A young coating-equipment firm has job shops waiting for automatic powder lines and must get its first machines into their booths this season. It needs a vertical powder coating reciprocator with six electrostatic guns. The machine stands beside the booth and strokes the guns up and down while parts pass on a conveyor. Operators now spray by hand, and the coat varies from shift to shift.

The air carries charged powder, so dust must be kept off the drive and everything conductive must be earthed. Operators set each gun's height, reach and aim by hand. For colour changes the machine rolls straight back from the booth. It is lifted into place by crane. A stop button and the booth's interlock must both halt it, and it may restart only after a reset.

It must accept six powder hoses, 11 mm inside and 15 mm outside, and a 10 V high-frequency feed from the customer's gun control rack. The guns work at up to 90 kV.

| Item | Target or limit |
|---|---|
| Volume | 60 a year |
| Working stroke | 1,200 mm |
| Stroke speed | up to 0.5 m/s |
| Rated load at the gun mounts | 30 kg |
| Duty | 16 h a day |
| Gun heights covered | 0.85 m or lower, to 2.2 m or higher |
| Spacing of neighbouring guns | at least 230 mm |
| Nozzle reach ahead of the base | at least 450 mm |
| Height at any point of travel | at most 3.0 m |
| Width, guns straight ahead | at most 850 mm |
| Mass | at most 350 kg |
| Supply | 230 V single phase, 1.1 kW |
| Standards | EN 60204-1, EN 50177 |
| Works cost | at most €8,000 |

## Design

**What the brief loads onto the machine**

I count the 30 kg on top of the guns that we supply, which is the harder reading. With about 24 kg of carriage and 19 kg of guns and clamps (estimates), 73 kg moves. I reverse at 4 m/s², so each kilogram pulls 13.8 N at the bottom of the stroke.

**1. Six guns under a 3.0 m ceiling**

One stack of six at 230 mm spacing is 1,150 mm tall. With its lowest gun starting at 0.85 m, a 1,200 mm stroke takes the top gun to 3.2 m, so it fails. I use two rods, 400 mm apart, with three guns on each at 265 mm pitch. The gun axes then sweep from 750 to 2,480 mm.

The rods are 25 mm stainless bar. The guns clamp to them through 22 mm aluminium stub arms, so height, swing, reach and roll are all set with pinch screws. A star knob locks the aim.

**2. A chain loop with a counterweight**

A ball screw has no return run for a counterweight, and its nut needs sealing against powder. A toothed belt has a return run, but I prefer an earthed steel loop in charged powder. An 08B-1 roller chain runs over two 25-tooth sprockets. The carriage is clamped to the front run and the weight to the rear run. Chain pull is 73 × 13.8 = 1,010 N, against a standard breaking load of 17.8 kN.

The weight is 270 × 300 × 60 mm of steel, about 38 kg. It nearly balances the 43 kg of carriage and guns. Without it the motor would lift 420 N on every upstroke, 16 hours a day.

**3. Motor, reducer and brake**

| Quantity | Needed | Given |
|---|---|---|
| Force | 35 × 9.81 + 111 × 4 = 787 N, plus friction | 5.1 × 15 × 0.8 / 0.0507 = 1,200 N |
| Motor torque in the ramp | 787 × 0.0507 / (15 × 0.8) = 3.3 N m, plus ½ × 3.8 kg × (0.04 m)² × 1,180 rad/s² = 3.6 N m for the rotor | 7.6 N m at 150% |
| Speed | 0.5 m/s | 317.5 mm a turn; reached at 51 Hz |
| Holding | 343 N | 10 × 15 / 0.0507 = 2,960 N |

A 0.75 kW motor on an inverter runs on the single-phase supply. The worm reducer slides onto a 25 mm C45 shaft. At the 1,800 N peak, 91 N m on the 21 mm core under the keyway gives about 50 MPa; bending and the keyway's notch must still be added.

The gearmotor, about 20 kg, sits in the base. At the top sprocket, 2.1 m higher, it would raise the centre of mass by 20 × 2.1 / 267 = 0.16 m.

The wheels stand wide for the same reason. Just inside the 600 mm base they would let the machine tip sideways at about 14°. They sit instead on two 748 mm beams, let into the undersides of the side rails, and it tips at about 17.8°. On the point of tipping, two wheels carry the machine, the front one more than half. Even if one carried it all, 267 × 9.81 = 2,620 N, 68 mm out from the middle of its rail, would bend the 100 × 8 mm beam at 2,620 × 68 / 896 = 199 MPa across its screw holes, and its steel yields at 235.

**4. Tracks that a saw can make**

Profiled ball rails run true, but they need machined seats and dislike powder. The cost limit decides for two 40 × 40 × 3 mm precision tubes set on their corners. Twelve acetal rollers run on their faces. Four of the six roller axles are eccentric and take out the play.

If the rated load hangs at the guns, 0.46 m ahead of the tracks, the tilting moment is about 375 N m. The outer axles are 250 mm apart, so each track takes 750 N at each end, or 1,060 N on one 45° tread. Near a stroke's end the tube bends at up to 146,000 / 3,600 = 41 MPa, and it yields at 235. The treads are crowned, so each rolls on one circle. By Hertz that puts about 76 MPa on the acetal: its creep and fatigue must be worked out, or the rollers made larger.

The carriage rides 180 mm below the middle of its arms. The arms therefore stay 170 mm above the base, even with the buffers squeezed.

**5. Stopping before the ends**

The buffers are 1,320 mm of travel apart. Limit sensors trip 52 mm before them, 8 mm past the stroke so that they don't cut it short, and a stop at 4 m/s² takes 0.5² / 8 = 31 mm, or 36 with the inverter's delay; the brake alone takes 45. If that fails, two buffers absorb 120 J at 30 mm. A full-speed run brings an estimated 40 J, plus 36 J of rated drive push and 35 × 9.81 × 0.03 = 10 J of unbalanced weight. The drive's 150% peak would bring 54 J, and the 104 J in all would overload a pair of 45 J buffers. So each is a denser one of the same size that takes 60 J at 30 mm: (40 + 54 + 10) / 2 = 52 J, and a margin for the estimate. I take the force at the end of the squeeze as three times the mean, 3 × 52 / 0.03 = 5,200 N a buffer. It bends the 12 mm stop bar at 5,200 × 27 / 960 = 146 MPa, and its steel yields at 235. Both that case and that force are still to be tested.

The stop button and interlock open the inverter's two safe-torque-off inputs, the brake feed and the contactor. Only the reset button re-arms the drive. The encoder gives 635 pulses a turn, or 0.5 mm each.

**6. Hoses inside 850 mm**

Each side has one drag chain, 93 mm wide, that folds fore and aft. Folded sideways at its 75 mm radius it would take 2 × 75 + 32 = 182 mm, and the machine would be 937 mm wide. The left chain holds four hoses and an earth wire. The right holds two hoses, six gun leads and an earth wire. Both come to 64 mm of lines in 77 mm.

**7. Powder and high voltage**

Pairs of rubber lips close the column's slots, and the arms part them. The switchgear sits in a welded cabinet with one gasketed hatch. Rod carriers, clamps, stub arms and swivels stay bare so that they carry the earth.

The gun barrels are acetal. A resistor right behind the tip leaves only 14 mm of needle unlimited. At about 0.4 pF that stores ½ × 0.4 pF × (90 kV)² = 1.6 mJ, still to be tested. The PTFE powder sleeve pulls out for cleaning.

**Making 60 a year without moulds**

- Chassis, column and covers: sawn tube and laser-cut, folded sheet, welded or screwed. Tracks and rear posts are the same tube. One side panel serves both sides, turned end for end.
- Shafts, axles, rollers and most gun parts: turned. Sprocket teeth are milled and hardened.
- Clamps and carriers: milled from square aluminium bar.
- Powder inlet: sintered from nylon powder, because its slanted branch would otherwise need a mould or several milling set-ups.
- Bought: gearmotor, inverter, encoder, chain, bearings, castors, buffers, drag chains, high-voltage cascades and resistors.

**Assembly and service**

1. Weld and coat the chassis; fit castors and jacks.
2. Weld the column in a jig and bolt it down.
3. Fit sprocket, shaft, bearings and gearmotor. Tighten the slotted reducer bracket last, since the shaft places the reducer, then add the encoder.
4. Hang the idler, fit the carriage, thread the chain and add the counterweight. Two M10 studs tension the chain.
5. Fit buffers and sensors, then covers, cap and cabinet.
6. Fit rods and bench-built guns, then drag chains, hoses and leads.

Encoder and gearmotor come out through the right base hatch.

**Check against the brief**

| Target | Verdict |
|---|---|
| 60 a year | Met: no part made in the shop needs a mould; the rubber lip is cut from extruded profile, which may need a die |
| Stroke | Met: 1,200 mm; the limit sensors trip 8 mm past each end, which leaves 52 mm for the 45 mm that the brake alone takes; their switching points are to be tested |
| Speed | Met: 0.5 m/s at 51 Hz |
| Load | To be tested: the ramp takes 6.9 of the motor's 7.6 N m before friction, and past about 165 N of that it must be gentler; roller wear too |
| 16 h duty | To be tested, once the lives of chain, bearings and rollers are worked out |
| Gun heights | Met: 750 to 2,480 mm |
| Spacing | Met: 265 mm up, 400 mm across |
| Reach | Met: 513 mm |
| Height | Met: 2,670 mm with the top clamps flush with the rod ends and buffers squeezed |
| Width | Met: 760 mm over the chain arms |
| Mass | Met by estimate, 267 kg; to be weighed |
| Supply | 230 V met; 1.1 kW missed for a moment in the full-load ramp: 6.9 × 148 = 1,020 W at the shaft, before losses. Soften the ramp, or ask the buyer to allow the peak; input to be tested |
| Standards | To be tested |
| Dust, earthing, stop and reset | Provided for, to be tested; but the nameplate is glued on paint and the painted covers have no earth bonds in the model yet: both need them |
| Crane lift | One M12 eye rated 400 kg; hanging angle to be tested |
| Hoses and gun feed | Met: six 11 mm couplings and one gun socket |
| Cost | Not costed, so €8,000 isn't shown: price it before release; tube tracks, standard gearmotor and absence of moulds serve it |

Weak spots that stay open:

- There is no ballast. With the centre of mass an estimated 1,000 mm up and 19 mm off centre, it tips sideways at atan(322 / 1,000), about 17.8°. It rolls straight back on fixed castors, but must be rolled with care: its centre fore and aft, which sets the tipping that way and the hanging angle, isn't worked out. The castors stand inside the 760 mm over the chain arms, but 74 mm out from each side of the base, where a foot can catch: toe guards are needed and not drawn yet.
- There is no rinsing air at the electrode, so the tips need regular wiping; the buyer must agree, or the gun needs an air duct.
- The middle guns can use their full height range only with the top ones taken off their rods. Rods 60 mm longer would keep them on.
- Wide gun settings need their hoses laid anew; whether operators can do that is still to be asked.

design.py (build123d, millimetres) builds the pieces and their assembly, and ends with product, the parts list, where each made piece names the folder of its shop programs. Its other words: bodies: what moves as one, the first standing still; joins: how the copies of a body hold; joints: a tree, each at 0 in the pose drawn; stops: copies that meet at the end of a range; loops: pins that close a linkage; couples: gears, screws, belts and cables; cables: drawn only; order: each copy with the way it comes from, and how far; show: about six seconds of the product at work; bends: pressed aside as the other moves; yearly: how many are made in a year; spec: the ratings, loads, sizes and flows of such a product; drives: what moves each axis; tools: tool points with their payload. Part 1 of 4:

FILE: design.py
"""Vertical powder coating reciprocator with six guns: a chain-driven, counterweighted carriage in a column on a wheeled base."""
import math
from collections import namedtuple

from build123d import *


X, Y, Z = (1, 0, 0), (0, 1, 0), (0, 0, 1)
NX, NY, NZ = (-1, 0, 0), (0, -1, 0), (0, 0, -1)
SIDES = (-1, 1)
COARSE = {3: 0.5, 4: 0.7, 5: 0.8, 6: 1, 8: 1.25, 10: 1.5, 12: 1.75, 14: 2, 16: 2}
TAP_DRILL = {3: 2.5, 4: 3.3, 5: 4.2, 6: 5, 8: 6.8, 10: 8.5, 12: 10.2, 14: 12, 16: 14}
CLEAR = {3: 3.4, 4: 4.5, 5: 5.5, 6: 6.6, 8: 9, 10: 11, 12: 13.5}
CLINCH = {4: (5.4, 7.9, 2), 6: (8.7, 11, 4)}  # clinch nuts: shank, body, height
CLINCH_HOLE, SPACER_HOLE, RIVET_NUT = CLINCH[6][0], {3: 4.2, 5: 7.1}, (9, 6, 12)
COVER_HOLE = 7.5  # M6, wide for holes that lie across bends
Bore = namedtuple("Bore", "kind d at along depth blind", defaults=[False])  # kind: drill, ream or tap
Thread = namedtuple("Thread", "male d pitch start end")  # along the piece's z


def bores(kind, d, points, along, depth, blind=False):
    return [Bore(kind, d, point, along, depth, blind) for point in points]


def grid(xs, ys, *z):
    return [(x, y, *z) for x in xs for y in ys]


def both(*values):
    return [side * v for v in values for side in SIDES]


def ring(d, count, start=0):
    return [(d / 2 * math.cos(a), d / 2 * math.sin(a)) for a in (math.radians(start + 360 * k / count) for k in range(count))]


# ---- Base
SKIN, SKIN_R = 1.5, 2  # all covers: thickness, inside bend radius
COVER_PLAY = 0.5  # each side, where the shroud goes over the chassis and the front cover over the bulkheads
BASE_W, BASE_D, BASE_TOP, STEP_D, FLOOR_GAP = 600, 750, 510, 195, 120
RAIL, TUBE_WALL, TUBE_R = 50, 3, 5
DECK = FLOOR_GAP + RAIL
SHROUD_INNER = BASE_W - 2 * SKIN
FRAME_W, FRAME_L = SHROUD_INNER - 2 * COVER_PLAY, STEP_D + BASE_D - SKIN
FRAME_Y, RAIL_X, SPAN = FRAME_L / 2 - STEP_D, (FRAME_W - RAIL) / 2, FRAME_W - 2 * RAIL
CROSS_Y, FLOOR_SHEET_Z = (50, 310), 135
TREAD_T, TREAD_SIDE_Y, TREAD_FRONT_X = 4, -112, 146
TREAD_SCREWS = grid(both(RAIL_X), [TREAD_SIDE_Y]) + grid(both(TREAD_FRONT_X), [RAIL / 2 - STEP_D])
TREAD_FIELD, TREAD_FIELD_Y, TREAD_PITCH, TREAD_GROOVE, TREAD_DEPTH = (510, 120), -85, 30, 4, 0.8  # diamonds milled, not rolled
PANEL_FOOT_Y, PANEL_FLANGE, PANEL_FOOT = 20, 38, 32
PANEL_COATS = 0.15  # each side: the base front and the shroud are screwed together coat on coat
PANEL_W, PANEL_H = SHROUD_INNER - 2 * PANEL_COATS, BASE_TOP - SKIN - DECK
SHROUD_SCREW_Y, SHROUD_SCREW_Z, BACK_SCREW_X = 25, (232, 460), 200
BEARER, BEARER_Y = (SHROUD_INNER - 2 * SKIN_R, 20, 2), (350, 690)  # square tubes under the cabinet: length, size, wall
BASE_HATCH, BASE_HATCH_Z, SIDE_HATCH_Y, BASE_HATCH_SCREWS = (560, 270), 345, 370, grid((-200, 0, 200), both(146))  # one behind, one on the right
AIR_SLOT, AIR_FIELDS, FILTER_MAT = (120, 6), grid(both(76), [0]), (150, 180, 5)  # the mats stay clear of the encoder's turning collar, whichever way up the hatch goes on
SIDE_RAIL_BORES = bores("drill", RIVET_NUT[0], grid(both(FRAME_Y - TREAD_SIDE_Y, FRAME_Y - PANEL_FOOT_Y), [0], RAIL / 2), NZ, TUBE_WALL)
FRONT_RAIL_BORES = bores("drill", RIVET_NUT[0], grid(both(TREAD_FRONT_X), [0], RAIL / 2), NZ, TUBE_WALL)
REAR_RAIL_BORES = bores("drill", RIVET_NUT[0], grid(both(BACK_SCREW_X), [RAIL / 2], 0), NY, TUBE_WALL)
WHEEL_D, WHEEL_W, WHEEL_X, WHEEL_Y = 100, 56, 320, (-68, 2 * FRAME_Y + 68)  # as far from either end of the side rails, so that one rail serves both sides
CASTOR_HOLES = grid(both(44), both(36))
BEAM_L, BEAM_W, BEAM_T = 748, 100, 8  # let into the undersides of the side rails
SHROUD_FOOT = FLOOR_GAP + BEAM_T + 2  # the shroud slides on over the beams
JACKS, JACK_PAD = [(0, -100), *grid(both(200), CROSS_Y[1:])], (90, 40, 30)
JACK_BORES = bores("tap", 16, [(0, 0, JACK_PAD[2] / 2)], NZ, JACK_PAD[2])
JACK_WAY = 18  # the jacks screw up through beam and tube until their heads stand 55 off the floor
CROSS_TUBE_BORES = bores("drill", JACK_WAY, [(x, 0, -RAIL / 2) for x, _ in JACKS[1:]], Z, TUBE_WALL)
BEAM_BORES = bores("tap", 8, [(cx + x, y, 0) for cx in both(WHEEL_X) for x, y in CASTOR_HOLES], Z, BEAM_T)

# ---- Drive
PITCH, TEETH, CHAIN_LINKS, CHAIN_ROLLER, CHAIN_INNER, CHAIN_PLATE = 12.7, 25, 358, 8.51, 7.75, (11.8, 1.6)  # ISO 606 08B-1
PITCH_R = PITCH / 2 / math.sin(math.pi / TEETH)
MM_PER_DEGREE = PITCH * TEETH / 360
DRIVE_Y, DRIVE_Z = 200, 290
CENTRES = (CHAIN_LINKS - TEETH) / 2 * PITCH
IDLER_Z = DRIVE_Z + CENTRES
SPROCKET_D, TOOTH_W, SEAT_R, FLANK_ANGLE = 106.5, 7.2, 4.35, 22
SHAFT_D, SHAFT_ENDS, SHAFT_SHOULDER, SHAFT_NOSE = 25, (-80, 296), 256, 12
KEY_W, KEY_H, KEY_DEPTH, HUB_KEYWAY = 8, 7, 4, 15.8  # DIN 6885 A
KEYS = ((7, 32), (200, 80))  # middle and length: sprocket, reducer
HUB_D, HUB_ENDS, HUB_SCREW = 52, (-12, 26), 15
SHAFT_OUT = [(SHAFT_D - 2, SHAFT_ENDS[0]), (SHAFT_D, SHAFT_ENDS[0] + 1), (SHAFT_D, SHAFT_SHOULDER - 1), (SHAFT_D - 2, SHAFT_SHOULDER),
             (SHAFT_NOSE, SHAFT_SHOULDER), (SHAFT_NOSE, SHAFT_ENDS[1] - 0.5), (SHAFT_NOSE - 1, SHAFT_ENDS[1])]
RIM = [(SPROCKET_D - 10, -TOOTH_W / 2), (SPROCKET_D, 1 - TOOTH_W / 2), (SPROCKET_D, TOOTH_W / 2 - 1), (SPROCKET_D - 10, TOOTH_W / 2)]
DRIVER_OUT = [(HUB_D, HUB_ENDS[0]), (HUB_D, -TOOTH_W / 2), *RIM, (HUB_D, TOOTH_W / 2), (HUB_D, HUB_ENDS[1])]
DRIVER_IN = [(SHAFT_D + 1, HUB_ENDS[0]), (SHAFT_D, HUB_ENDS[0] + 0.5), (SHAFT_D, HUB_ENDS[1] - 0.5), (SHAFT_D + 1, HUB_ENDS[1])]
DRIVER_BORES = bores("tap", 6, [(HUB_D / 2, 0, HUB_SCREW)], NX, HUB_D / 2 - HUB_KEYWAY)
B6001, B6204 = (12, 28, 8, 17.1), (20, 47, 14, 28.6)  # bore, outside, width, over the inner ring


def twin_seats(bearing, half, land, tight):
    """The bore of a wheel with a bearing in each face and a shoulder between them."""
    d, width = bearing[1] - tight, bearing[2]
    near = [(d + 1, -half), (d, 0.5 - half), (d, width - half), (land, width - half)]
    return near + [(dia, -z) for dia, z in reversed(near)]


IDLER_SPACER = (28, 20.2, 6)  # outside, bore, length
IDLER_HUB_D, IDLER_HALF = 64, B6204[2] + IDLER_SPACER[2] / 2
IDLER_OUT = [(IDLER_HUB_D, -IDLER_HALF), (IDLER_HUB_D, -TOOTH_W / 2), *RIM, (IDLER_HUB_D, TOOTH_W / 2), (IDLER_HUB_D, IDLER_HALF)]
IDLER_IN = twin_seats(B6204, IDLER_HALF, 42, 0.012)
AXLE_HALF = IDLER_HALF + IDLER_SPACER[2]
IDLER_AXLE_OUT = [(B6204[0] - 1.6, -AXLE_HALF), (B6204[0], 0.8 - AXLE_HALF), (B6204[0], AXLE_HALF - 0.8), (B6204[0] - 1.6, AXLE_HALF)]
IDLER_AXLE_THREADS = [Thread(False, 10, 1.5, end, 0) for end in both(AXLE_HALF)]
FLAT, FLAT_R, HEAVY, HEAVY_R = 5, 6, 8, 10  # bent brackets and arms: thickness, inside bend radius
HANGER_X, HANGER_W, HANGER_RISE, STUD_X = AXLE_HALF, 60, 42, 52
HANGER_BORES = [Bore("drill", 10.5, (HANGER_X, 0, 0), X, HEAVY), Bore("drill", CLEAR[10], (STUD_X, 0, HANGER_RISE + HEAVY), NZ, HEAVY)]
CHEEK_X, CHEEK_T, CHEEK_W, CHEEK_TOP, CHEEK_HOLE = 30, 12, 80, 72, 36
UNIT_BOLTS, UNIT_FLANGE, UNIT_SCREW = 99, 13, 31.5  # UCFL205
CHEEK_BORES = bores("tap", 14, grid([0], both(UNIT_BOLTS / 2), 0), Z, CHEEK_T)
REDUCER_X, REDUCER_W, WORM_CENTRES, WORM_RATIO, MOTOR_FACE = 200, 103, 63, 15, 95  # size 63 worm reducer
REDUCER_HOLES, MOTOR_HOLES = ring(95, 4, 45), ring(100, 4, 45)  # the motor's flange is IEC 80 B14
BRACKET_X, BRACKET_W, BRACKET_FOOT, BRACKET_BOLTS = REDUCER_X + REDUCER_W / 2, 130, 42, grid([28], both(16, 48))
BRACKET_SLOT = 6  # the shaft places the reducer; its bracket follows by 3 each way, up and fore and aft, and is tightened last
ENCODER_X, ENCODER_L, ENCODER_CLAMP, TETHER, TETHER_T = BRACKET_X + FLAT, 40, 36, 58, 1
COMB, COMB_SEAT, COMB_FLOOR, COMB_CHANNEL, COMB_TOOTH, COMB_TEETH = (45, 72, 25), 18.5, 12, 19, (7, 4), 5
COMB_HOLES = grid(both(16), both(25))
COMB_BORES = bores("drill", CLEAR[6], [(*p, COMB[2]) for p in COMB_HOLES], NZ, COMB[2])

# ---- Column
COLUMN_W, COLUMN_FRONT, COLUMN_BACK, COLUMN_MID, SKIN_H = 300, 10, 295, 1390, 1758
SKIN_SCREW_Z, COVER_SCREW_X, SIDE_SCREW_Y = 862, 128, (130, 255)
COVER_DEPTH, COVER_WING = 37, 169
SLOT_BACK, SIDE_LIP, SIDE_RETURN, REAR_PANEL_W, REAR_SCREW_X, REAR_PANEL_FOOT = 78, 13, 77, 188, 84, 15
FLAP_L, FLAP_T, FLAP_FOOT, FLAP_LIP = 1688, 1.5, 30, 12  # two lips lean out at 45 degrees and meet; the arm parts them as it passes
FLAP_HEEL = FLAP_LIP - FLAP_T * math.sqrt(2)
FLAP_SECTION = [(0, FLAP_LIP + FLAP_FOOT), (-FLAP_T, FLAP_LIP + FLAP_FOOT), (-FLAP_T, FLAP_HEEL + FLAP_T), (FLAP_HEEL, 0), (FLAP_LIP, 0), (0, FLAP_LIP)]
SEAT_T, SEAT_X, SEAT_Y, SEAT_WINDOW = 16, (-165, 294), (35, 328), (250, 190)
FOOT_T, FOOT_BOLTS, EARTH_POINT = 10, grid(both(45, 125), (56, 307)), (200, 307)
SEAT_TOP = DECK + SEAT_T
FOOT_TOP = SEAT_TOP + FOOT_T
POST, POST_L, TRACK_X, TRACK_Y, POST_X, POST_Y = 40, 2323, 72, 110, 114, 255  # precision tube EN 10305-5, straightened after welding
SOCKET_PLAY, POST_HOLE = 1.5, 190  # of the tubes in the four plates; from each end to a vent and cable hole
UPRIGHTS = grid(both(TRACK_X), [TRACK_Y]) + grid(both(POST_X), [POST_Y])
HEAD_T, EYE_Y, CAP_H, CAP_FRONT = 12, 29, 240, 12
HEAD_Z = SEAT_TOP + POST_L - HEAD_T
HEAD_WINDOWS = [((-130, -80), (152, 218)), ((80, 130), (152, 218)), ((-28, 28), (70, 272)), ((-130, -62), (28, 66)), ((62, 130), (28, 66))]
CAP_TOP = HEAD_Z + HEAD_T + SKIN
CAP_SCREWS = grid(both(60), [272])
NAMEPLATE, NAMEPLATE_Z = (200, 210, 1), 2395
SEAT_BORES = (bores("tap", 12, [(*p, 0) for p in FOOT_BOLTS], Z, SEAT_T) + bores("tap", 6, [(*EARTH_POINT, 0)], Z, SEAT_T)
              + bores("tap", 10, [(BRACKET_X + x, DRIVE_Y + y, 0) for x, y in BRACKET_BOLTS], Z, SEAT_T))
BRACKET_BORES = bores("tap", 4, [(FLAT, -TETHER, DRIVE_Z - SEAT_TOP)], NX, FLAT)
HEAD_BORES = (bores("tap", 12, [(0, EYE_Y, 0)], Z, HEAD_T) + bores("tap", 10, grid(both(STUD_X), [DRIVE_Y], 0), Z, HEAD_T)
              + bores("tap", 6, [(*p, 0) for p in CAP_SCREWS], Z, HEAD_T))
BULKHEAD_T, BULKHEAD_FLANGE, BULKHEAD_Z = 4, 34, 845  # its inner face from the column's middle
INNER_X, INNER_FRONT, INNER_BACK = COLUMN_W / 2 - SKIN, COLUMN_FRONT + SKIN, COLUMN_BACK - SKIN
STOP_BAR, STOP_BAR_T = (both(54), (82, 130)), 12  # its vees set the gauge of the tracks, and the bulkhead lies against it
BUMPER, BUMPERS, BUMPER_SQUEEZE = (40, 50), grid(both(22), [100]), 30  # a pair takes the 40 J of a run at full speed, and the drive's push at its peak
STOP_BAR_BORES = bores("tap", 8, [(*p, 0) for p in BUMPERS], Z, STOP_BAR_T)
OVERRUN, TRIP = 60, 8  # from the stroke's end to the bumpers, and to where the limit sensor trips; the inverter then stops in 36, the brake alone in 45
SENSOR_X, SENSOR_Y, SENSOR_RISE, SENSOR_GAP, SENSOR_T, SENSOR_FEET = 80, 37, 95, 2.5, 2, (17, 31)
LEAD_HOLE_D, LEAD_HOLE_X = 12, 130
POST_BORES = bores("drill", LEAD_HOLE_D, [(POST / 2, 0, z) for z in (POST_HOLE, POST_L - POST_HOLE)], NX, TUBE_WALL)
BULKHEAD_NUTS = (bores("drill", CLINCH_HOLE, grid(both(COVER_SCREW_X), [INNER_FRONT], SKIN_SCREW_Z - BULKHEAD_Z), Y, BULKHEAD_T)
                 + bores("drill", CLINCH_HOLE, grid(both(REAR_SCREW_X), [INNER_BACK], SKIN_SCREW_Z - BULKHEAD_Z), NY, BULKHEAD_T)
                 + [Bore("drill", CLINCH_HOLE, (side * INNER_X, y, SKIN_SCREW_Z - BULKHEAD_Z), (-side, 0, 0), BULKHEAD_T) for side in SIDES for y in SIDE_SCREW_Y])
BULKHEAD_BORES = (BULKHEAD_NUTS + bores("tap", 4, [(-SENSOR_X - x, SENSOR_Y, 0) for x in SENSOR_FEET], Z, BULKHEAD_T)
                  + bores("drill", LEAD_HOLE_D, [(-LEAD_HOLE_X, SENSOR_Y, 0)], Z, BULKHEAD_T))
BAR_H, TIE_Z, FIXED_ARM_SCREWS = 35, 1465, (104, 121)
TIE_BORES = bores("drill", CLINCH_HOLE, grid(both(REAR_SCREW_X, *FIXED_ARM_SCREWS), [INNER_BACK], 0), NY, FLAT)

# ---- Carriage and counterweight
ARM_Z, ARM_H, ARM_T, ARM_R = 1590, 400, 6, 8
# The carriage rides low on its arms, so that they stay 170 above the base and the lowest clamps never reach it
CARRIAGE_Z, CARRIAGE_W, CARRIAGE_T, CARRIAGE_Y, WORKING_STROKE = 1410, 270, 8, 67, 1200
TRAVEL = WORKING_STROKE / 2 + OVERRUN  # from the middle to the bumpers
STROKE = [COLUMN_MID + side * TRAVEL - CARRIAGE_Z for side in SIDES]
CARRIAGE_H = 2 * (BULKHEAD_Z - TRAVEL - BUMPER_SQUEEZE - 2)
ROLLER_SPACER = (16, 12.2, 4)  # outside, bore, length
ROLLER_D, ROLLER_TIP, ROLLER_HALF = 56, 34, B6001[2] + ROLLER_SPACER[2] / 2  # two cones make a vee on the track's corner
ROLLER_CROWN, CONE_RISE = 150, (ROLLER_D - ROLLER_TIP) / 2  # each cone is crowned, and rolls on its middle circle alone
CROWN_DROP = math.sqrt(2) * (ROLLER_CROWN - math.sqrt(ROLLER_CROWN ** 2 - CONE_RISE ** 2 / 2))
ROLLER_OUT = [(ROLLER_TIP - 2 * CROWN_DROP, -ROLLER_HALF), (ROLLER_D, CONE_RISE + CROWN_DROP - ROLLER_HALF), (ROLLER_D, ROLLER_HALF - 0.5), (ROLLER_D - 1, ROLLER_HALF)]
ROLLER_IN = twin_seats(B6001, ROLLER_HALF, 24, 0.08)
ROLLER_REACH = POST / math.sqrt(2) - ROLLER_SPACER[2] / 2 + ROLLER_TIP / 2
OUTER_AXLES, INNER_AXLES = grid(both(TRACK_X + ROLLER_REACH), both(125)), grid(both(TRACK_X - ROLLER_REACH), [-25])
AXLES = OUTER_AXLES + INNER_AXLES
AXLE_SHOULDER = TRACK_Y - CARRIAGE_Y - CARRIAGE_T - 2 * ROLLER_HALF - ROLLER_SPACER[2] / 2
AXLE_SEAT_END = AXLE_SHOULDER + 4 * ROLLER_HALF + 1.5 * ROLLER_SPACER[2]
AXLE_HEX, AXLE_HEX_L, ECCENTRIC = 22, AXLE_SHOULDER - 2, 1
AXLE_STUD = [(8, -25), (10, -24), (10, -10), (7.8, -10), (7.8, -7), (11, -7), (11.97, -6.5), (11.97, 0)]
AXLE_OUT = [(16, AXLE_HEX_L), (16, AXLE_SHOULDER), (B6001[0], AXLE_SHOULDER), (B6001[0], AXLE_SEAT_END - 0.5), (11, AXLE_SEAT_END), (7.8, AXLE_SEAT_END), (7.8, AXLE_SEAT_END + 3),
            (10, AXLE_SEAT_END + 3), (10, 73), (8, 74)]
AXLE_THREADS = [Thread(True, 10, 1.5, AXLE_STUD[0][1], AXLE_STUD[2][1]), Thread(True, 10, 1.5, AXLE_OUT[-1][1], AXLE_SEAT_END + 3)]
PLAIN_AXLES, SET_AXLES = AXLES[:2], AXLES[2:]  # the left outer pair is the datum
AXLE_HOLES = PLAIN_AXLES + [(x, z + ECCENTRIC) for x, z in SET_AXLES]
ARM_BOLTS = [(72, 0), (72, 135), (122, 0), (122, 92)]
STRIKER, STRIKER_HOLES = (80, 40, 45), grid((-28, 0, 28), [0])
STRIKER_Z = BULKHEAD_Z - STOP_BAR_T - BUMPER[1] - TRAVEL - STRIKER[1] / 2
STRIKER_BORES = bores("tap", 8, [(*p, 0) for p in STRIKER_HOLES], Z, 18, True)
FLAG_X, FLAG_H, FLAG_L, FLAG_T = 52, 42, 100, 2  # it covers the sensor through overrun and squeeze
FLAG_LEAD = BULKHEAD_Z - SENSOR_RISE - WORKING_STROKE / 2 - TRIP - STRIKER_Z
COMB_Z, WEIGHT_Z = DRIVE_Z + 91.5 * PITCH, DRIVE_Z + 85 * PITCH  # the combs' teeth stand between the chain's rollers
CHAIN_BLOCK_H, CHAIN_BLOCK_BOLTS = DRIVE_Y - PITCH_R - COMB_SEAT - CARRIAGE_Y - CARRIAGE_T, both(22)
CHAIN_BLOCK_BORES = bores("tap", 6, [(*p, CHAIN_BLOCK_H) for p in COMB_HOLES], NZ, 13, True) + bores("tap", 8, grid([0], CHAIN_BLOCK_BOLTS, 0), Z, 16, True)
CARRIAGE_BORES = (bores("ream", 12, [(*p, 0) for p in AXLE_HOLES], Z, CARRIAGE_T)
                  + bores("tap", 8, [(side * x, z, 0) for side in SIDES for x, z in ARM_BOLTS], Z, CARRIAGE_T))
WEIGHT_Y = DRIVE_Y + PITCH_R - COMB_SEAT
WEIGHT, WEIGHT_BACK_T, WEIGHT_T, WEIGHT_PLATES, WEIGHT_BOLTS = (270, 300), 12, 6, 8, grid(both(50), both(100))
SHOE, SHOE_X, SHOE_Z, SHOE_PLAY, SHOE_SINK, SHOE_HOLES = (40, 49, 48), 66, 130, 0.8, (13, 12), grid(both(9), [13])
SHOE_FLOOR, SHOE_SLOT = POST_X - POST / 2 - SHOE_PLAY - SHOE_X, [POST_Y - WEIGHT_Y + v for v in both(POST / 2 + SHOE_PLAY)]
SHOE_BORES = bores("drill", CLEAR[6], [(x, SHOE[1], z) for x, z in SHOE_HOLES], NY, SHOE[1])
SHOE_SCREWS = [(side * (SHOE_X + out), z + along) for side in SIDES for z in both(SHOE_Z) for along, out in SHOE_HOLES]
WEIGHT_BORES = bores("tap", 10, [(*p, 0) for p in WEIGHT_BOLTS], Z, WEIGHT_BACK_T) + bores("tap", 6, [(*p, 0) for p in COMB_HOLES + SHOE_SCREWS], Z, WEIGHT_BACK_T)

# ---- Rods and clamps
ROD_D, ROD_L, ROD_X, ROD_Y, ROD_Z = 25, 665, 200, -50, 1202
BLOCK, VEE, CAP_T, CARRIER_T, PINCH, PINCH_SINK, CARRIER_Z = 60, 14, 22, 30, 22, (11, 7), 170
ROD_OUT = [(ROD_D - 2, 0), (ROD_D, 1), (ROD_D, ROD_L - 1), (ROD_D - 2, ROD_L)]
STUB_D, STUB_OFFSET, CLAMP_TOP, GUN_PITCH = 22, 55, 1822, 265
ROD_GAP, STUB_GAP = ROD_D / math.sqrt(2) - VEE, STUB_D / math.sqrt(2) - VEE  # from a bar's axis to the face of its vee block
CROSS_L = STUB_OFFSET - ROD_GAP - STUB_GAP
CAP_BORES = bores("drill", CLEAR[6], grid(both(PINCH), [0], CAP_T), NZ, CAP_T)
CARRIER_BOLTS = both(17)
CARRIER_BORES = bores("tap", 6, grid(both(PINCH), [0], CARRIER_T), NZ, 16, True) + bores("tap", 8, grid([0], CARRIER_BOLTS, 0), Z, CARRIER_T - VEE + 4)
CROSS_BORES = bores("tap", 6, grid(both(PINCH), [0], 0), Z, 16, True) + bores("tap", 6, grid([0], both(PINCH), CROSS_L), NZ, 16, True)
ARM_X, ARM_ROOT, ARM_TIP, ARM_FRONT = 176, 56, 232, ROD_Y + ROD_GAP + CARRIER_T
STUB_L, STUB_THREAD, STUB_NECK = 260, 28, 10.8  # the nut fills the neck, so the shoulder takes the bending off the thread
STUB_OUT = [(STUB_D - 2, 0), (STUB_D, 1), (STUB_D, STUB_L - 1), (STUB_D - 2, STUB_L), (9.5, STUB_L), (9.5, STUB_L + 3.5), (12, STUB_L + 3.5), (12, STUB_L + STUB_THREAD - 1.2), (9.6, STUB_L + STUB_THREAD)]
STUB_THREADS = [Thread(True, 12, 1.75, STUB_L + STUB_THREAD, STUB_L + 3.5)]
SWIVEL_D, SWIVEL_L, SWIVEL_BOSS, SWIVEL_POST, GUN_POST_D = 42, 50, (26, 6), 29, 22
SWIVEL_END = SWIVEL_L + SWIVEL_BOSS[1]
SWIVEL_OUT = [(SWIVEL_D - 6, 0), (SWIVEL_D, 3), (SWIVEL_D, SWIVEL_L - 2), (SWIVEL_D - 4, SWIVEL_L), (SWIVEL_BOSS[0], SWIVEL_L), (SWIVEL_BOSS[0], SWIVEL_END - 1), (SWIVEL_BOSS[0] - 2, SWIVEL_END)]
SWIVEL_IN = [(12, 0), (12, SWIVEL_POST - 6), (8, SWIVEL_POST + 6), (8, SWIVEL_END)]
SWIVEL_THREADS = [Thread(False, 12, 1.75, 0, SWIVEL_POST - 6), Thread(False, 8, 1.25, SWIVEL_END, SWIVEL_POST + 6)]
SWIVEL_Y = ROD_Y + BLOCK / 2 - STUB_L - STUB_NECK
KNOB_D, KNOB_LOBES, KNOB_STUD = 50, 8, 25

# ---- Gun: z runs forward from the collar's front face, y is up
GUN_RISE, COLLAR_D, COLLAR_L, COLLAR_FLAT, COLLAR_SLIT, BARREL_D = 78, 110, 46, 53, 2, 52
COLLAR_SCREW_X, COLLAR_SCREW_SEAT, COLLAR_SPOT = -34, 16, 24
COLLAR_OUT = [(COLLAR_D - 4, -COLLAR_L), (COLLAR_D, 2 - COLLAR_L), (COLLAR_D, -2), (COLLAR_D - 4, 0)]
COLLAR_IN = [(BARREL_D + 2, -COLLAR_L), (BARREL_D, 1 - COLLAR_L), (BARREL_D, -1), (BARREL_D + 2, 0)]
GUN_POST_L, GUN_POST_SPIGOT, GUN_POST_NECK, GUN_POST_GROOVE = 60, (16, 24), 18, COLLAR_FLAT - GUN_RISE
POST_PIN, POST_PIN_Z = (4, 40), 13  # across collar and spigot from behind, so that the gun can't turn on its post
COLLAR_BORES = [Bore("ream", GUN_POST_SPIGOT[0], (0, -COLLAR_FLAT, -COLLAR_L / 2), Y, 30), Bore("drill", CLEAR[6], (COLLAR_SCREW_X, -COLLAR_SCREW_SEAT, -COLLAR_L / 2), Y, COLLAR_SCREW_SEAT - 1),
                Bore("tap", 6, (COLLAR_SCREW_X, 0, -COLLAR_L / 2), Y, 15.5, True), Bore("drill", POST_PIN[0], (0, POST_PIN_Z - COLLAR_FLAT, -COLLAR_L), Z, POST_PIN[1])]
GUN_POST_OUT = [(GUN_POST_D - 2, -GUN_POST_L), (GUN_POST_D - 0.06, 1 - GUN_POST_L), (GUN_POST_D - 0.06, GUN_POST_GROOVE - 4.2), (GUN_POST_NECK, GUN_POST_GROOVE - 4.2),
                (GUN_POST_NECK, GUN_POST_GROOVE + 4.2), (GUN_POST_D - 0.06, GUN_POST_GROOVE + 4.2), (GUN_POST_D - 0.06, 0), (GUN_POST_SPIGOT[0] + 0.08, 0),
                (GUN_POST_SPIGOT[0] + 0.08, GUN_POST_SPIGOT[1] - 1), (GUN_POST_SPIGOT[0] - 1, GUN_POST_SPIGOT[1])]
GUN_POST_BORES = bores("drill", POST_PIN[0], [(0, -GUN_POST_SPIGOT[0] / 2 - 0.5, POST_PIN_Z)], Y, GUN_POST_SPIGOT[0] + 1)
GUN_BACK, BARREL_STEP, BARREL_END, NOSE_STEP, NOZZLE_START, NOZZLE_END = -100, 68, 175, 203, 305, 365
CASCADE_D, CASCADE_END, DUCT, RESISTOR_END, VENTURI_D, VENTURI_START, NOSE_END, VENTURI_END, SPIDER_END = 32, 65, 12, 250, 16, 285, 322, 327, 333
BARREL_OUT = [(BARREL_D - 2, GUN_BACK), (BARREL_D, GUN_BACK + 1), (BARREL_D, BARREL_STEP), (44, BARREL_STEP + 12), (40, BARREL_END), (17.6, BARREL_END), (17.6, BARREL_END + 3),
              (20, BARREL_END + 3), (20, BARREL_END + 16), (18, BARREL_END + 17)]
BARREL_IN = [(CASCADE_D, GUN_BACK), (CASCADE_D, CASCADE_END), (DUCT + 0.5, CASCADE_END), (DUCT + 0.5, BARREL_END + 17)]
BARREL_THREADS = [Thread(True, 20, 1.5, BARREL_END + 17, BARREL_END + 3)]
BACK_HOLES, BACK_T = ring(42, 12, 30), 3  # twelve, so that the plate meets the feed tube wherever the nose seats
BACK_SCREWS = BACK_HOLES[::4]
BARREL_BORES = bores("tap", 4, [(*p, GUN_BACK) for p in BACK_SCREWS], Z, 11, True)
NOSE_D = 24
NOSE_OUT = [(40, BARREL_END), (42, BARREL_END + 1), (42, NOSE_STEP - 1), (40, NOSE_STEP), (NOSE_D, NOSE_STEP), (NOSE_D, NOZZLE_START), (19.8, NOZZLE_START), (19.8, NOZZLE_START + 3),
            (22, NOZZLE_START + 3), (22, NOSE_END - 1), (20, NOSE_END)]
NOSE_IN = [(20, BARREL_END), (20, BARREL_END + 20), (18.5, BARREL_END + 20), (18.5, BARREL_END + 24), (DUCT + 1.5, BARREL_END + 24), (DUCT, BARREL_END + 26),
           (DUCT, VENTURI_START), (VENTURI_D, VENTURI_START), (VENTURI_D, NOSE_END - 1.5), (VENTURI_D + 1, NOSE_END)]
NOSE_THREADS = [Thread(False, 20, 1.5, BARREL_END, BARREL_END + 20), Thread(True, 22, 1.5, NOSE_END, NOZZLE_START + 3)]
INLET_ANGLE, INLET_CROSS, INLET_BORE, INLET_RING, INLET_SADDLE, INLET_BRANCH, INLET_SOCKET = 32, 268, 10, (40, 25), (31, 3), (24, 62), 38
INLET_AXIS = (0, math.sin(math.radians(INLET_ANGLE)), -math.cos(math.radians(INLET_ANGLE)))
FEED_D, FEED_WALL, FEED_Y, FEED_START, FEED_KINK, FEED_RISE, FEED_R = 16, 2.5, 64, GUN_BACK + 3, -40, 5, 140
FEED_SOCKET = FEED_D - 0.1  # the smooth tube pushes into inlet and nipple, and pulls out for cleaning
FEED_CROWN = ((INLET_CROSS * math.tan(math.radians(INLET_ANGLE)) - FEED_Y + FEED_KINK * math.tan(math.radians(FEED_RISE)))
              / (math.tan(math.radians(INLET_ANGLE)) + math.tan(math.radians(FEED_RISE))))
FEED_PATH = [(0, FEED_Y, FEED_START), (0, FEED_Y, FEED_KINK), (0, (INLET_CROSS - FEED_CROWN) * math.tan(math.radians(INLET_ANGLE)), FEED_CROWN),
             (0, INLET_SOCKET * INLET_AXIS[1], INLET_CROSS + INLET_SOCKET * INLET_AXIS[2])]
TAIL_L, NIPPLE_NECK = 36, 14
NIPPLE_OUT = [(11, -TAIL_L), (12, 3 - TAIL_L), (12, -14), (NIPPLE_NECK, -13), (NIPPLE_NECK, -2.5), (11.8, -2.5), (11.8, 0), (21, 0), (22, 0.5), (22, 16), (19, 18)]  # for 11 mm powder hose
NIPPLE_IN = [(9, -TAIL_L), (9, FEED_START - GUN_BACK), (FEED_SOCKET, FEED_START - GUN_BACK), (FEED_SOCKET, 17), (FEED_SOCKET + 1, 18)]
NIPPLE_THREADS = [Thread(True, NIPPLE_NECK, 1.5, -14, -2.5)]
SEAL_Z, DUCT_SEAL_Z, SEAL_CORD, SEAL_GROOVE, SEAL_DEPTH = 298, 238, 1.5, 2.2, 1.2  # both O-rings are squeezed 20% in plain bores


def seal_groove(d, bore, z):
    return [(d, z - SEAL_GROOVE / 2), (bore - 2 * SEAL_DEPTH, z - SEAL_GROOVE / 2), (bore - 2 * SEAL_DEPTH, z + SEAL_GROOVE / 2), (d, z + SEAL_GROOVE / 2)]


# The sleeve pulls out by its collar. Its throat leaves 67 mm2 round the stem, and its diffuser 105 at the support
VENTURI_OUT = [(15, VENTURI_START + 0.2), (15.9, VENTURI_START + 1.2), *seal_groove(15.9, VENTURI_D, SEAL_Z), (15.9, NOSE_END), (20, NOSE_END), (20, VENTURI_END)]
VENTURI_IN = [(DUCT, VENTURI_START + 0.2), (10.5, SEAL_Z - 3), (10.5, SEAL_Z + 4), (14.5, VENTURI_END)]
STEM_D, STEM_STUD, STEM_END, ELECTRODE_STUD, ELECTRODE_TIP = 5, 8, 366, 5, 375  # the tip resistor leaves only a 14 mm needle unlimited: 1.6 mJ at 90 kV
SPIDER_HUB, SPIDER_WINDOW, SPIDER_VANE = 7.5, 4, 1.5
SPIDER_OUT = [(6, VENTURI_END - 3), (SPIDER_HUB, VENTURI_END), (20.2, VENTURI_END), (20.2, SPIDER_END - 0.2)]
SPIDER_IN = [(STEM_D + 0.2, VENTURI_END - 3), (STEM_D + 0.2, SPIDER_END - 0.2)]
SPIDER_R = (SPIDER_HUB + SPIDER_WINDOW) / 2
SPIDER_START = math.degrees(math.asin((SPIDER_WINDOW + SPIDER_VANE) / 2 / SPIDER_R))
NOZZLE_OUT = [(30, NOZZLE_START), (33, NOZZLE_START + 2), (33, 338), (40, 346), (40, NOZZLE_END - 2), (37, NOZZLE_END)]
NOZZLE_IN = [(22, NOZZLE_START), (22, NOZZLE_START + 20), (20.5, NOZZLE_START + 20), (20.5, SPIDER_END), (16, SPIDER_END), (16, 348), (23, NOZZLE_END)]
NOZZLE_THREADS = [Thread(False, 22, 1.5, NOZZLE_START, NOZZLE_START + 20)]
DEFLECTOR_OUT = [(6, 352), (8, 354), (8, 360), (10, 366), (18, 370.5), (18, 372)]
DEFLECTOR_IN = [(STEM_D + 0.1, 352), (STEM_D + 0.1, STEM_END), (3, STEM_END), (3, 372)]
DEFLECTOR_THREADS = [Thread(False, 3, 0.5, STEM_END, 372)]
ELECTRODE_OUT = [(3, STEM_END - ELECTRODE_STUD), (3, 372), (0.5, ELECTRODE_TIP)]
ELECTRODE_THREADS = [Thread(True, 3, 0.5, 372, STEM_END - ELECTRODE_STUD)]

# ---- Drag chains
DRAG_X, DRAG_PITCH, DRAG_W, DRAG_INNER, DRAG_H, DRAG_BAR, DRAG_END, DRAG_SCREWS = 333, 45, 93, 77, 32, (18, 3), 36, both(31)
MOVING_ARM_Y, FIXED_ARM_Y, DRAG_ARM_END = 15, 420, 380
MOVING_ARM_SCREWS, MOVING_ARM_FOOT = grid([40], both(22)), (58, 64)
ARM_BORES = (bores("drill", CLEAR[8], [(ROD_X, ARM_FRONT, z + dz) for z in both(CARRIER_Z) for dz in CARRIER_BOLTS], Y, ARM_T)
             + bores("tap", 5, [(ARM_X + ARM_T, *p) for p in MOVING_ARM_SCREWS], NX, ARM_T))
DRAG_SCREW_XS = [DRAG_X + x for x in DRAG_SCREWS]
FIXED_ARM_BORES = bores("drill", CLEAR[6], grid(FIXED_ARM_SCREWS, [COLUMN_BACK], 0) + grid(DRAG_SCREW_XS, [FIXED_ARM_Y], 0), Y, HEAVY)
MOVING_ARM_BORES = (bores("drill", CLEAR[5], [(ARM_X + ARM_T, *p) for p in MOVING_ARM_SCREWS], X, HEAVY)
                    + bores("drill", CLEAR[6], grid(DRAG_SCREW_XS, [MOVING_ARM_Y], 0), Y, HEAVY))
DRAG_FIXED, DRAG_MOVING = (FIXED_ARM_Y - DRAG_H / 2, TIE_Z + DRAG_END), (MOVING_ARM_Y + HEAVY + DRAG_H / 2, ARM_Z + DRAG_END)
DRAG_HEADINGS = {  # of each link from the fixed end, in degrees from +y toward +z
    "left": [41, 41, 41, 41, 43, 46, 52, 61, 73, 87, 103, 120, 137, 152, 165, 174, 180, 186, 192, 198, 204, 210, 216, 222, 228, 235, 244, 254, 266, 278],
    "right": [42, 43, 44, 46, 50, 59, 72, 87, 103, 118, 130, 139, 146, 151, 155, 159, 164, 171, 181, 193, 207, 222, 237, 249, 258, 263, 266, 268, 269, 269]}
DRAG_LINKS = len(DRAG_HEADINGS["left"])
DRAG_FOLD, DRAG_PEG, DRAG_PEG_R = (-2, 35), 4, 11  # a peg in an arc slot lets each link fold one way to a radius of 75, and stops it just past straight
DRAG_LEAN, DRAG_SWING = 50, (-25, 80)  # the fixed bracket's stop holds the chain leaning back; the moving bracket pivots
DRAG_RELIEFS = [(DRAG_H + 5, 0), (DRAG_H, 10)]  # round each pivot, and toward the inside of the bend: diameter, offset
DRAG_FLOOR = 8  # of the end brackets
HOSE_D, LEAD_D = 15, 5

# ---- Control cabinet: z from the top of the base
CABINET_FRONT, CABINET_BACK, CABINET_H, CABINET_SLOPE, CABINET_MARGIN, PANEL_LAP = 340, 700, 836, 150, 17, 22
KNEE_Z = CABINET_H - CABINET_SLOPE
LOWER_PANEL = [(CABINET_FRONT + CABINET_MARGIN, CABINET_MARGIN), (CABINET_BACK - CABINET_MARGIN, CABINET_MARGIN), (CABINET_BACK - CABINET_MARGIN, KNEE_Z - 22), (CABINET_FRONT + CABINET_MARGIN, KNEE_Z - 22)]
UPPER_PANEL = [(CABINET_FRONT + CABINET_MARGIN, KNEE_Z), (676, KNEE_Z), (543, CABINET_H - CABINET_MARGIN), (CABINET_FRONT + CABINET_MARGIN, CABINET_H - CABINET_MARGIN)]
HANDLE, HANDLE_AT, HANDLE_CENTRES, HANDLE_SEAT = (162, 22, 42), (462, 753), 140, 8
CABINET_FEET, CABLE_HOLE, CABLE_HOLE_D = grid(both(125), (375, 665)), (40, 470), 50
ENTRY_WAYS = {"earth": (0, -15, 4), "motor": (11, 6, 10), "brake": (11, -7, 5), "encoder": (-3, 13, 6), "bottom": (-3, -3, 4), "top": (-13, 2, 4)}  # x, y, cable
# The right lower panel is the switchgear's hatch, clear of the hoses behind; the other three are welded on and their seams sealed
HATCH_Y, HATCH_Z = ((a + b) / 2 for a, b in zip(LOWER_PANEL[0], LOWER_PANEL[2]))
HATCH = [b - a for a, b in zip(LOWER_PANEL[0], LOWER_PANEL[2])]
HATCH_SCREWS = [(i * (HATCH[0] - PANEL_LAP) / 2, j * (HATCH[1] - PANEL_LAP) / 4) for i, j in grid(SIDES, range(-2, 3)) + grid([0], both(2))]
GASKET_T, GASKET_GAP = 3, 2
HOOD_EARTH, HATCH_EARTH = (0, 60), (0, -200)
SHELF_Z, SHELF_W, SHELF_D, SHELF_T, SHELF_SCREWS, SHELF_ROW = 125, 280, 52, 2, grid(both(110), [90]), 32
COUPLING_XS, GUN_SOCKET_X, INLETS = [-118 + 34 * k for k in range(6)], 105, grid(both(45), [610])  # the plugs stand well above the hose couplings
SCREEN, SCREEN_X, SCREEN_SCREWS, DESK_BUTTONS, BUTTON_HOLE = (120, 94), 55, grid(both(67), both(45)), [(-55, 0), (-112, 0), (-55, -60)], 22.3  # IEC 60947 22 mm devices
GEAR_PLATE, GEAR_STANDOFF, GEAR_SCREWS = (230, 470, 2), 12, grid(both(103), both(223))
INVERTER, INVERTER_AT, INVERTER_HOLES = (72, 142, 143), (-55, 135), grid([0], both(77))
RESISTOR, RESISTOR_AT, RESISTOR_HOLES = (40, 140, 20), (65, 135), grid([0], both(77))
BOARD, BOARD_AT, BOARD_STANDOFF, BOARD_HOLES = (160, 100, 1.6), (0, -25), 10, grid((-75, 0, 75), both(45))
BOARD_TERMINALS = {"supply": (-62, 41), "drive": (-16, 41), "inverter": (16, 41), "panel": (56, 41), "encoder": (-56, -41), "limits": (-16, -41), "stop": (46, -41)}
DIN_Y, DIN_L, DIN_HOLES, EARTH_STUD = -160, 220, grid(both(102), [0]), (60, -222)
DIN_UNITS = {"Circuit breaker": (-74, 36, 82, 70), "Contactor": (-32, 45, 58, 62), "Power supply": (12, 40, 90, 100), "Safety relay": (45, 22.5, 90, 110), "Terminal strip": (75, 32, 48, 42)}  # x, width, height, depth


# ---------------------------------------------------------------- Features shared by the pieces
CUT = Mode.SUBTRACT
ON_BASE = (Align.CENTER, Align.CENTER, Align.MIN)


def block(xs, ys, zs, mode=Mode.ADD):
    with Locations((sum(xs) / 2, sum(ys) / 2, sum(zs) / 2)):
        Box(*(abs(b - a) for a, b in (xs, ys, zs)), mode=mode)


def boss(d, start, along, length, mode=Mode.ADD):
    with Locations(Plane(start, z_dir=along)):
        Cylinder(d / 2, length, align=ON_BASE, mode=mode)


def circles(d, points, mode=CUT):
    with Locations(*points):
        Circle(d / 2, mode=mode)


def oblong(xs, ys, r, mode=Mode.ADD):
    with Locations((sum(xs) / 2, sum(ys) / 2)):
        RectangleRounded(abs(xs[1] - xs[0]), abs(ys[1] - ys[0]), r, mode=mode)


def pierce(d, points, along, t=SKIN):
    """Holes through a wall of thickness t, from points on either of its faces."""
    with Locations(*(Plane(p, z_dir=along) for p in points)):
        Cylinder(d / 2, 2 * t + 1, mode=CUT)


def pilot_depth(hole):
    return hole.depth + 3 * COARSE[hole.d]


def blind_hole(d, hole, depth):
    boss(d, hole.at, hole.along, depth, CUT)
    with Locations(Plane(hole.at, z_dir=hole.along).offset(depth)):
        Cone(d / 2, 0, d / 2 / math.tan(math.radians(59)), align=ON_BASE, mode=CUT)


def drill(holes):
    """Drilled, reamed and tapped holes; a blind thread has its pilot and the drill's point below it."""
    for hole in holes:
        boss(hole.d, hole.at, hole.along, hole.depth, CUT)
        if hole.blind:
            blind_hole(TAP_DRILL[hole.d], hole, pilot_depth(hole))


def half_section(outside, inside=None):
    """The half section of a round piece from its (diameter, z) corners."""
    inside = inside or [(0, outside[0][1]), (0, outside[-1][1])]
    with BuildSketch(Plane.XZ) as section:
        Polygon(*[(d / 2, z) for d, z in outside + inside[::-1]], align=None)
    return section.sketch


def tube_section(d, bore, start, end):
    return half_section([(d, start), (d, end)], [(bore, start), (bore, end)])


def folded(plane, corners, t=SKIN, r=SKIN_R):
    """The section of a bent sheet: one face runs through the corners, and the metal lies to its left."""
    points = [Vector(*p) for p in corners]
    ways = [(b - a).normalized() for a, b in zip(points, points[1:])]
    lefts = [Vector(-w.Y, w.X) for w in ways]
    others = [p + (a + b) * (t / (1 + a.dot(b))) for p, a, b in zip(points, lefts[:1] + lefts, lefts + lefts[-1:])]
    with BuildSketch(plane) as section:
        Polygon(*[(p.X, p.Y) for p in points + others[::-1]], align=None)
        for k in range(1, len(points) - 1):
            turns_left = ways[k - 1].cross(ways[k]).Z > 0
            for corner, outside in ((points[k], turns_left), (others[k], not turns_left)):
                fillet(section.vertices().sort_by_distance(corner)[0], r + t * outside)
    return section.sketch


def tray(xs, ys, x_flanges, y_flanges, t, r):
    """A sheet on z = 0 with its edges folded up to the heights given (0: none), and relieved corners."""
    for plane, way, (a, b), (ha, hb), across, beside in ((Plane.XZ, -1, xs, x_flanges, ys, y_flanges), (Plane.YZ, 1, ys, y_flanges, xs, x_flanges)):
        start, end = (edge - side * (r + 1.5 * t) * bool(h) for edge, side, h in zip(across, SIDES, beside))
        corners = [(a, ha)] * bool(ha) + [(a, 0), (b, 0)] + [(b, hb)] * bool(hb)
        extrude(folded(plane.offset(way * (start + end) / 2), corners, t, r), (end - start) / 2, both=True)


def square_tube(plane, size):
    with BuildSketch(plane) as section:
        RectangleRounded(size, size, TUBE_R)
        RectangleRounded(size - 2 * TUBE_WALL, size - 2 * TUBE_WALL, TUBE_R - TUBE_WALL, mode=CUT)
    return section.sketch


def hexagon(flats, z=0):
    with BuildSketch(Plane.XY.offset(z)) as section:
        RegularPolygon(flats / 2, 6, major_radius=False)
    return section.sketch


def vee_groove(plane, face, way):
    """A 90 degree seat in the face at that height; way is the side that it opens to."""
    with BuildSketch(plane) as section:
        with Locations((0, face + way * VEE)):
            RegularPolygon(2 * VEE, 4)
    extrude(section.sketch, BLOCK, both=True, mode=CUT)


# ---------------------------------------------------------------- Base
def mitred_rail(length, holes, notches=()):
    with BuildPart() as rail:
        extrude(square_tube(Plane.YZ, RAIL), length / 2, both=True)
        with BuildSketch():
            Trapezoid(length, RAIL, 45, rotation=180)
        extrude(amount=RAIL, both=True, mode=Mode.INTERSECT)
        for x in notches:  # the castor beams lie in them, flush with the underside
            block((x - BEAM_W / 2, x + BEAM_W / 2), both(RAIL), (-RAIL, BEAM_T - RAIL / 2), CUT)
        drill(holes)
    return rail.part


def make_side_rail():
    return mitred_rail(FRAME_L, SIDE_RAIL_BORES, both(FRAME_Y - WHEEL_Y[0]))


def make_front_rail():
    return mitred_rail(FRAME_W, FRONT_RAIL_BORES)


def make_rear_rail():
    return mitred_rail(FRAME_W, REAR_RAIL_BORES)


def make_cross_tube():
    with BuildPart() as tube:
        extrude(square_tube(Plane.YZ, RAIL), SPAN / 2, both=True)
        drill(CROSS_TUBE_BORES)
    return tube.part


def make_castor_beam():
    with BuildPart() as beam:
        Box(BEAM_L, BEAM_W, BEAM_T, align=ON_BASE)
        pierce(JACK_WAY, [(0, JACKS[0][1] - WHEEL_Y[0], 0)], Z, BEAM_T)
        drill(BEAM_BORES)
    return beam.part


def floor_sheet(front, back):
    """Shuts the chassis from below, between two of its tubes"""
    with BuildPart() as sheet:
        with BuildSketch():
            oblong(both(SPAN / 2), (front, back), 8)
        extrude(amount=SKIN)
    return sheet.part


def make_front_floor():
    return floor_sheet(CROSS_Y[0] + RAIL / 2, CROSS_Y[1] - RAIL / 2)


def make_rear_floor():
    return floor_sheet(CROSS_Y[1] + RAIL / 2, BASE_D - SKIN - RAIL)


def make_jack_pad():
    with BuildPart() as pad:
        Box(*JACK_PAD)
        drill(JACK_BORES)
    return pad.part


def make_column_seat():
    with BuildPart() as seat:
        with BuildSketch():
            oblong(SEAT_X, SEAT_Y, 8)
            with Locations((0, sum(SEAT_Y) / 2)):
                RectangleRounded(*SEAT_WINDOW, 20, mode=CUT)
            with Locations((REDUCER_X, sum(SEAT_Y) / 2)):
                RectangleRounded(80, SEAT_WINDOW[1], 20, mode=CUT)
        extrude(amount=SEAT_T)
        drill(SEAT_BORES)
    return seat.part


def tread_lines():
    """Ends of the grooves that cross the tread's field at 45 degrees, both ways."""
    (w, h), lines = TREAD_FIELD, []
    for start in range(TREAD_PITCH - h, w, TREAD_PITCH):
        a, b = max(start, 0), min(start + h, w)
        lines += [[(side * (x - w / 2), TREAD_FIELD_Y - h / 2 + x - start) for x in (a, b)] for side in SIDES]
    return lines[::2] + lines[1::2]


def make_tread_plate():
    with BuildPart() as tread:
        with BuildSketch():
            oblong(both(FRAME_W / 2 - 1), (1 - STEP_D, -0.5), 3)
            circles(COVER_HOLE, TREAD_SCREWS)
        extrude(amount=TREAD_T)
        lines = tread_lines()
        for family in (lines[:len(lines) // 2], lines[len(lines) // 2:]):
            with BuildSketch(Plane.XY.offset(TREAD_T)):
                for a, b in family:
                    SlotCenterPoint(((a[0] + b[0]) / 2, (a[1] + b[1]) / 2), b, TREAD_GROOVE)
            extrude(amount=-TREAD_DEPTH, mode=CUT)
    return tread.part

def make_base_front():
    """Lies on its face: y is the height above the chassis, z the depth."""
    with BuildPart() as panel:
        tray(both(PANEL_W / 2), (0, PANEL_H), (PANEL_FLANGE, PANEL_FLANGE), (PANEL_FOOT, PANEL_FOOT), SKIN, SKIN_R)
        pierce(CLINCH_HOLE, grid(both(PANEL_W / 2), [z - DECK for z in SHROUD_SCREW_Z], SHROUD_SCREW_Y), X)
        pierce(COVER_HOLE, grid(both(RAIL_X), [0], PANEL_FOOT_Y), Y)
    return panel.part


def make_base_shroud():
    with BuildPart() as shroud:
        extrude(folded(Plane.XZ, [(BASE_W / 2, SHROUD_FOOT), (BASE_W / 2, BASE_TOP), (-BASE_W / 2, BASE_TOP), (-BASE_W / 2, SHROUD_FOOT)]), BASE_D, dir=Y)
        with BuildSketch(Plane.XY.offset(BASE_TOP)):
            oblong(both(INNER_X - 2), (-10, INNER_BACK - 2), 4)
            oblong(both(REAR_PANEL_W / 2 + 1), (0, COLUMN_BACK + SKIN + 1), 1)  # takes the foot of the rear panel
        extrude(amount=-SKIN, mode=CUT)
        with BuildSketch(Plane.YZ.offset(BASE_W / 2)):
            with Locations((SIDE_HATCH_Y, BASE_HATCH_Z)):
                RectangleRounded(*BASE_HATCH, 10)
                circles(CLINCH_HOLE, BASE_HATCH_SCREWS, Mode.ADD)
        extrude(amount=-SKIN, mode=CUT)
        pierce(COVER_HOLE, [(x, SHROUD_SCREW_Y, z) for x in both(BASE_W / 2) for z in SHROUD_SCREW_Z], X)
        pierce(CLINCH_HOLE, [(*p, BASE_TOP) for p in CABINET_FEET], Z)
        pierce(CABLE_HOLE_D, [(*CABLE_HOLE, BASE_TOP)], Z)
    return shroud.part


def make_shroud_bearer():
    length, size, wall = BEARER
    with BuildPart() as bearer:
        with BuildSketch(Plane.YZ):
            RectangleRounded(size, size, 2 * wall)
            RectangleRounded(size - 2 * wall, size - 2 * wall, wall, mode=CUT)
        extrude(amount=length / 2, both=True)
    return bearer.part


def make_base_back():
    with BuildPart() as back:
        with BuildSketch():
            oblong(both(SHROUD_INNER / 2), (SHROUD_FOOT, BASE_TOP - SKIN), SKIN_R)
            circles(COVER_HOLE, grid(both(BACK_SCREW_X), [DECK - RAIL / 2]))
            with Locations((0, BASE_HATCH_Z)):
                RectangleRounded(*BASE_HATCH, 10, mode=CUT)
                circles(CLINCH_HOLE, BASE_HATCH_SCREWS)
        extrude(amount=SKIN)
    return back.part


def make_base_hatch():
    """Encoder and gearmotor slide off their shaft through the right one; the rear one leads to the terminal box. The slots give the motor air."""
    with BuildPart() as hatch:
        with BuildSketch():
            RectangleRounded(BASE_HATCH[0] + 20, BASE_HATCH[1] + 44, 6)
            circles(COVER_HOLE, BASE_HATCH_SCREWS)
            with Locations(*AIR_FIELDS), GridLocations(0, 16, 1, 10):
                SlotOverall(*AIR_SLOT, mode=CUT)
        extrude(amount=SKIN)
    return hatch.part


def make_filter_mat():
    with BuildPart() as mat:
        with BuildSketch():
            RectangleRounded(*FILTER_MAT[:2], 5)
        extrude(amount=FILTER_MAT[2])
    return mat.part


# ---------------------------------------------------------------- Column
def tube_sockets(mode=CUT):
    """Wide holes for the four uprights, which are clamped against the inner sides and welded."""
    size = POST + SOCKET_PLAY
    with Locations(*grid(both(TRACK_X + SOCKET_PLAY / math.sqrt(2)), [TRACK_Y])):
        RectangleRounded(size, size, TUBE_R - 2, rotation=45, mode=mode)
    with Locations(*grid(both(POST_X + SOCKET_PLAY / 2), [POST_Y])):
        RectangleRounded(size, size, TUBE_R - 2, mode=mode)


def make_foot_plate():
    with BuildPart() as foot:
        with BuildSketch():
            oblong(both(INNER_X), SEAT_Y, 8)
            circles(CLEAR[12], FOOT_BOLTS)
            tube_sockets()
        extrude(amount=FOOT_T)
    return foot.part


def make_column_tube():
    with BuildPart() as tube:
        extrude(square_tube(Plane.XY, POST), POST_L)
        drill(POST_BORES)
    return tube.part


def make_stop_bar():
    with BuildPart() as bar:
        with BuildSketch():
            oblong(*STOP_BAR, 2)
            with Locations(*UPRIGHTS[:2]):
                RectangleRounded(POST, POST, TUBE_R - 2, rotation=45, mode=CUT)
        extrude(amount=STOP_BAR_T)
        drill(STOP_BAR_BORES)
    return bar.part


def make_head_plate():
    with BuildPart() as head:
        with BuildSketch():
            oblong(both(INNER_X - SKIN_R), (CAP_FRONT + SKIN + 1, INNER_BACK - 1), 8)
            tube_sockets()
            for window in HEAD_WINDOWS:
                oblong(*window, 12, CUT)
        extrude(amount=HEAD_T)
        drill(HEAD_BORES)
    return head.part


def make_bulkhead():
    with BuildPart() as bulkhead:
        tray(both(INNER_X), (INNER_FRONT, INNER_BACK), [BULKHEAD_FLANGE] * 2, [BULKHEAD_FLANGE] * 2, BULKHEAD_T, BULKHEAD_T)
        with BuildSketch():
            tube_sockets(Mode.ADD)
            oblong(both(20), (DRIVE_Y - 68, DRIVE_Y + 68), 8)  # the chain passes here
        extrude(amount=BULKHEAD_T, mode=CUT)
        drill(BULKHEAD_BORES)
    return bulkhead.part


def make_rear_tie():
    out, tip = POST_X + POST / 2 + FLAT, POST_Y - POST / 2 + 8
    with BuildPart() as tie:
        extrude(folded(Plane.XY, [(out, tip), (out, INNER_BACK), (-out, INNER_BACK), (-out, tip)], FLAT, FLAT_R), BAR_H / 2, both=True)
        drill(TIE_BORES)
    return tie.part


def make_bearing_cheek():
    with BuildPart() as cheek:
        with BuildSketch() as outline:
            with Locations((0, FOOT_TOP - DRIVE_Z)):
                Rectangle(CHEEK_W, DRIVE_Z - FOOT_TOP + CHEEK_TOP, align=(Align.CENTER, Align.MIN))
            fillet(outline.vertices().group_by(Axis.Y)[-1], 20)
            Circle(CHEEK_HOLE / 2, mode=CUT)
        extrude(amount=CHEEK_T)
        drill(CHEEK_BORES)
    return cheek.part


def make_front_cover():
    half, wing = COLUMN_W / 2 + COVER_PLAY, COLUMN_FRONT + COVER_DEPTH - SKIN
    with BuildPart() as cover:
        extrude(folded(Plane.XY, [(-COVER_WING, wing), (-half, wing), (-half, COLUMN_FRONT), (half, COLUMN_FRONT), (half, wing), (COVER_WING, wing)]), SKIN_H / 2, both=True)
        pierce(COVER_HOLE, [(x, COLUMN_FRONT, z) for x in both(COVER_SCREW_X) for z in both(SKIN_SCREW_Z)], Y)
    return cover.part


def make_side_panel():
    """The right one; turned end for end it is the left, so the holes at the tie stand twice."""
    half = COLUMN_W / 2
    with BuildPart() as panel:
        extrude(folded(Plane.XY, [(half + SIDE_LIP, SLOT_BACK + SKIN), (half, SLOT_BACK + SKIN), (half, COLUMN_BACK), (half - SIDE_RETURN, COLUMN_BACK)]), SKIN_H / 2, both=True)
        pierce(COVER_HOLE, [(half, y, z) for y in SIDE_SCREW_Y for z in both(SKIN_SCREW_Z)], X)
        pierce(COVER_HOLE, [(REAR_SCREW_X, COLUMN_BACK, z) for z in both(SKIN_SCREW_Z, TIE_Z - COLUMN_MID)], Y)
        pierce(COVER_HOLE, [(x, COLUMN_BACK, z) for x in FIXED_ARM_SCREWS for z in both(TIE_Z - COLUMN_MID)], Y)
    return panel.part


REAR_SCREWS = grid(both(REAR_SCREW_X), [SKIN_SCREW_Z, TIE_Z - COLUMN_MID])
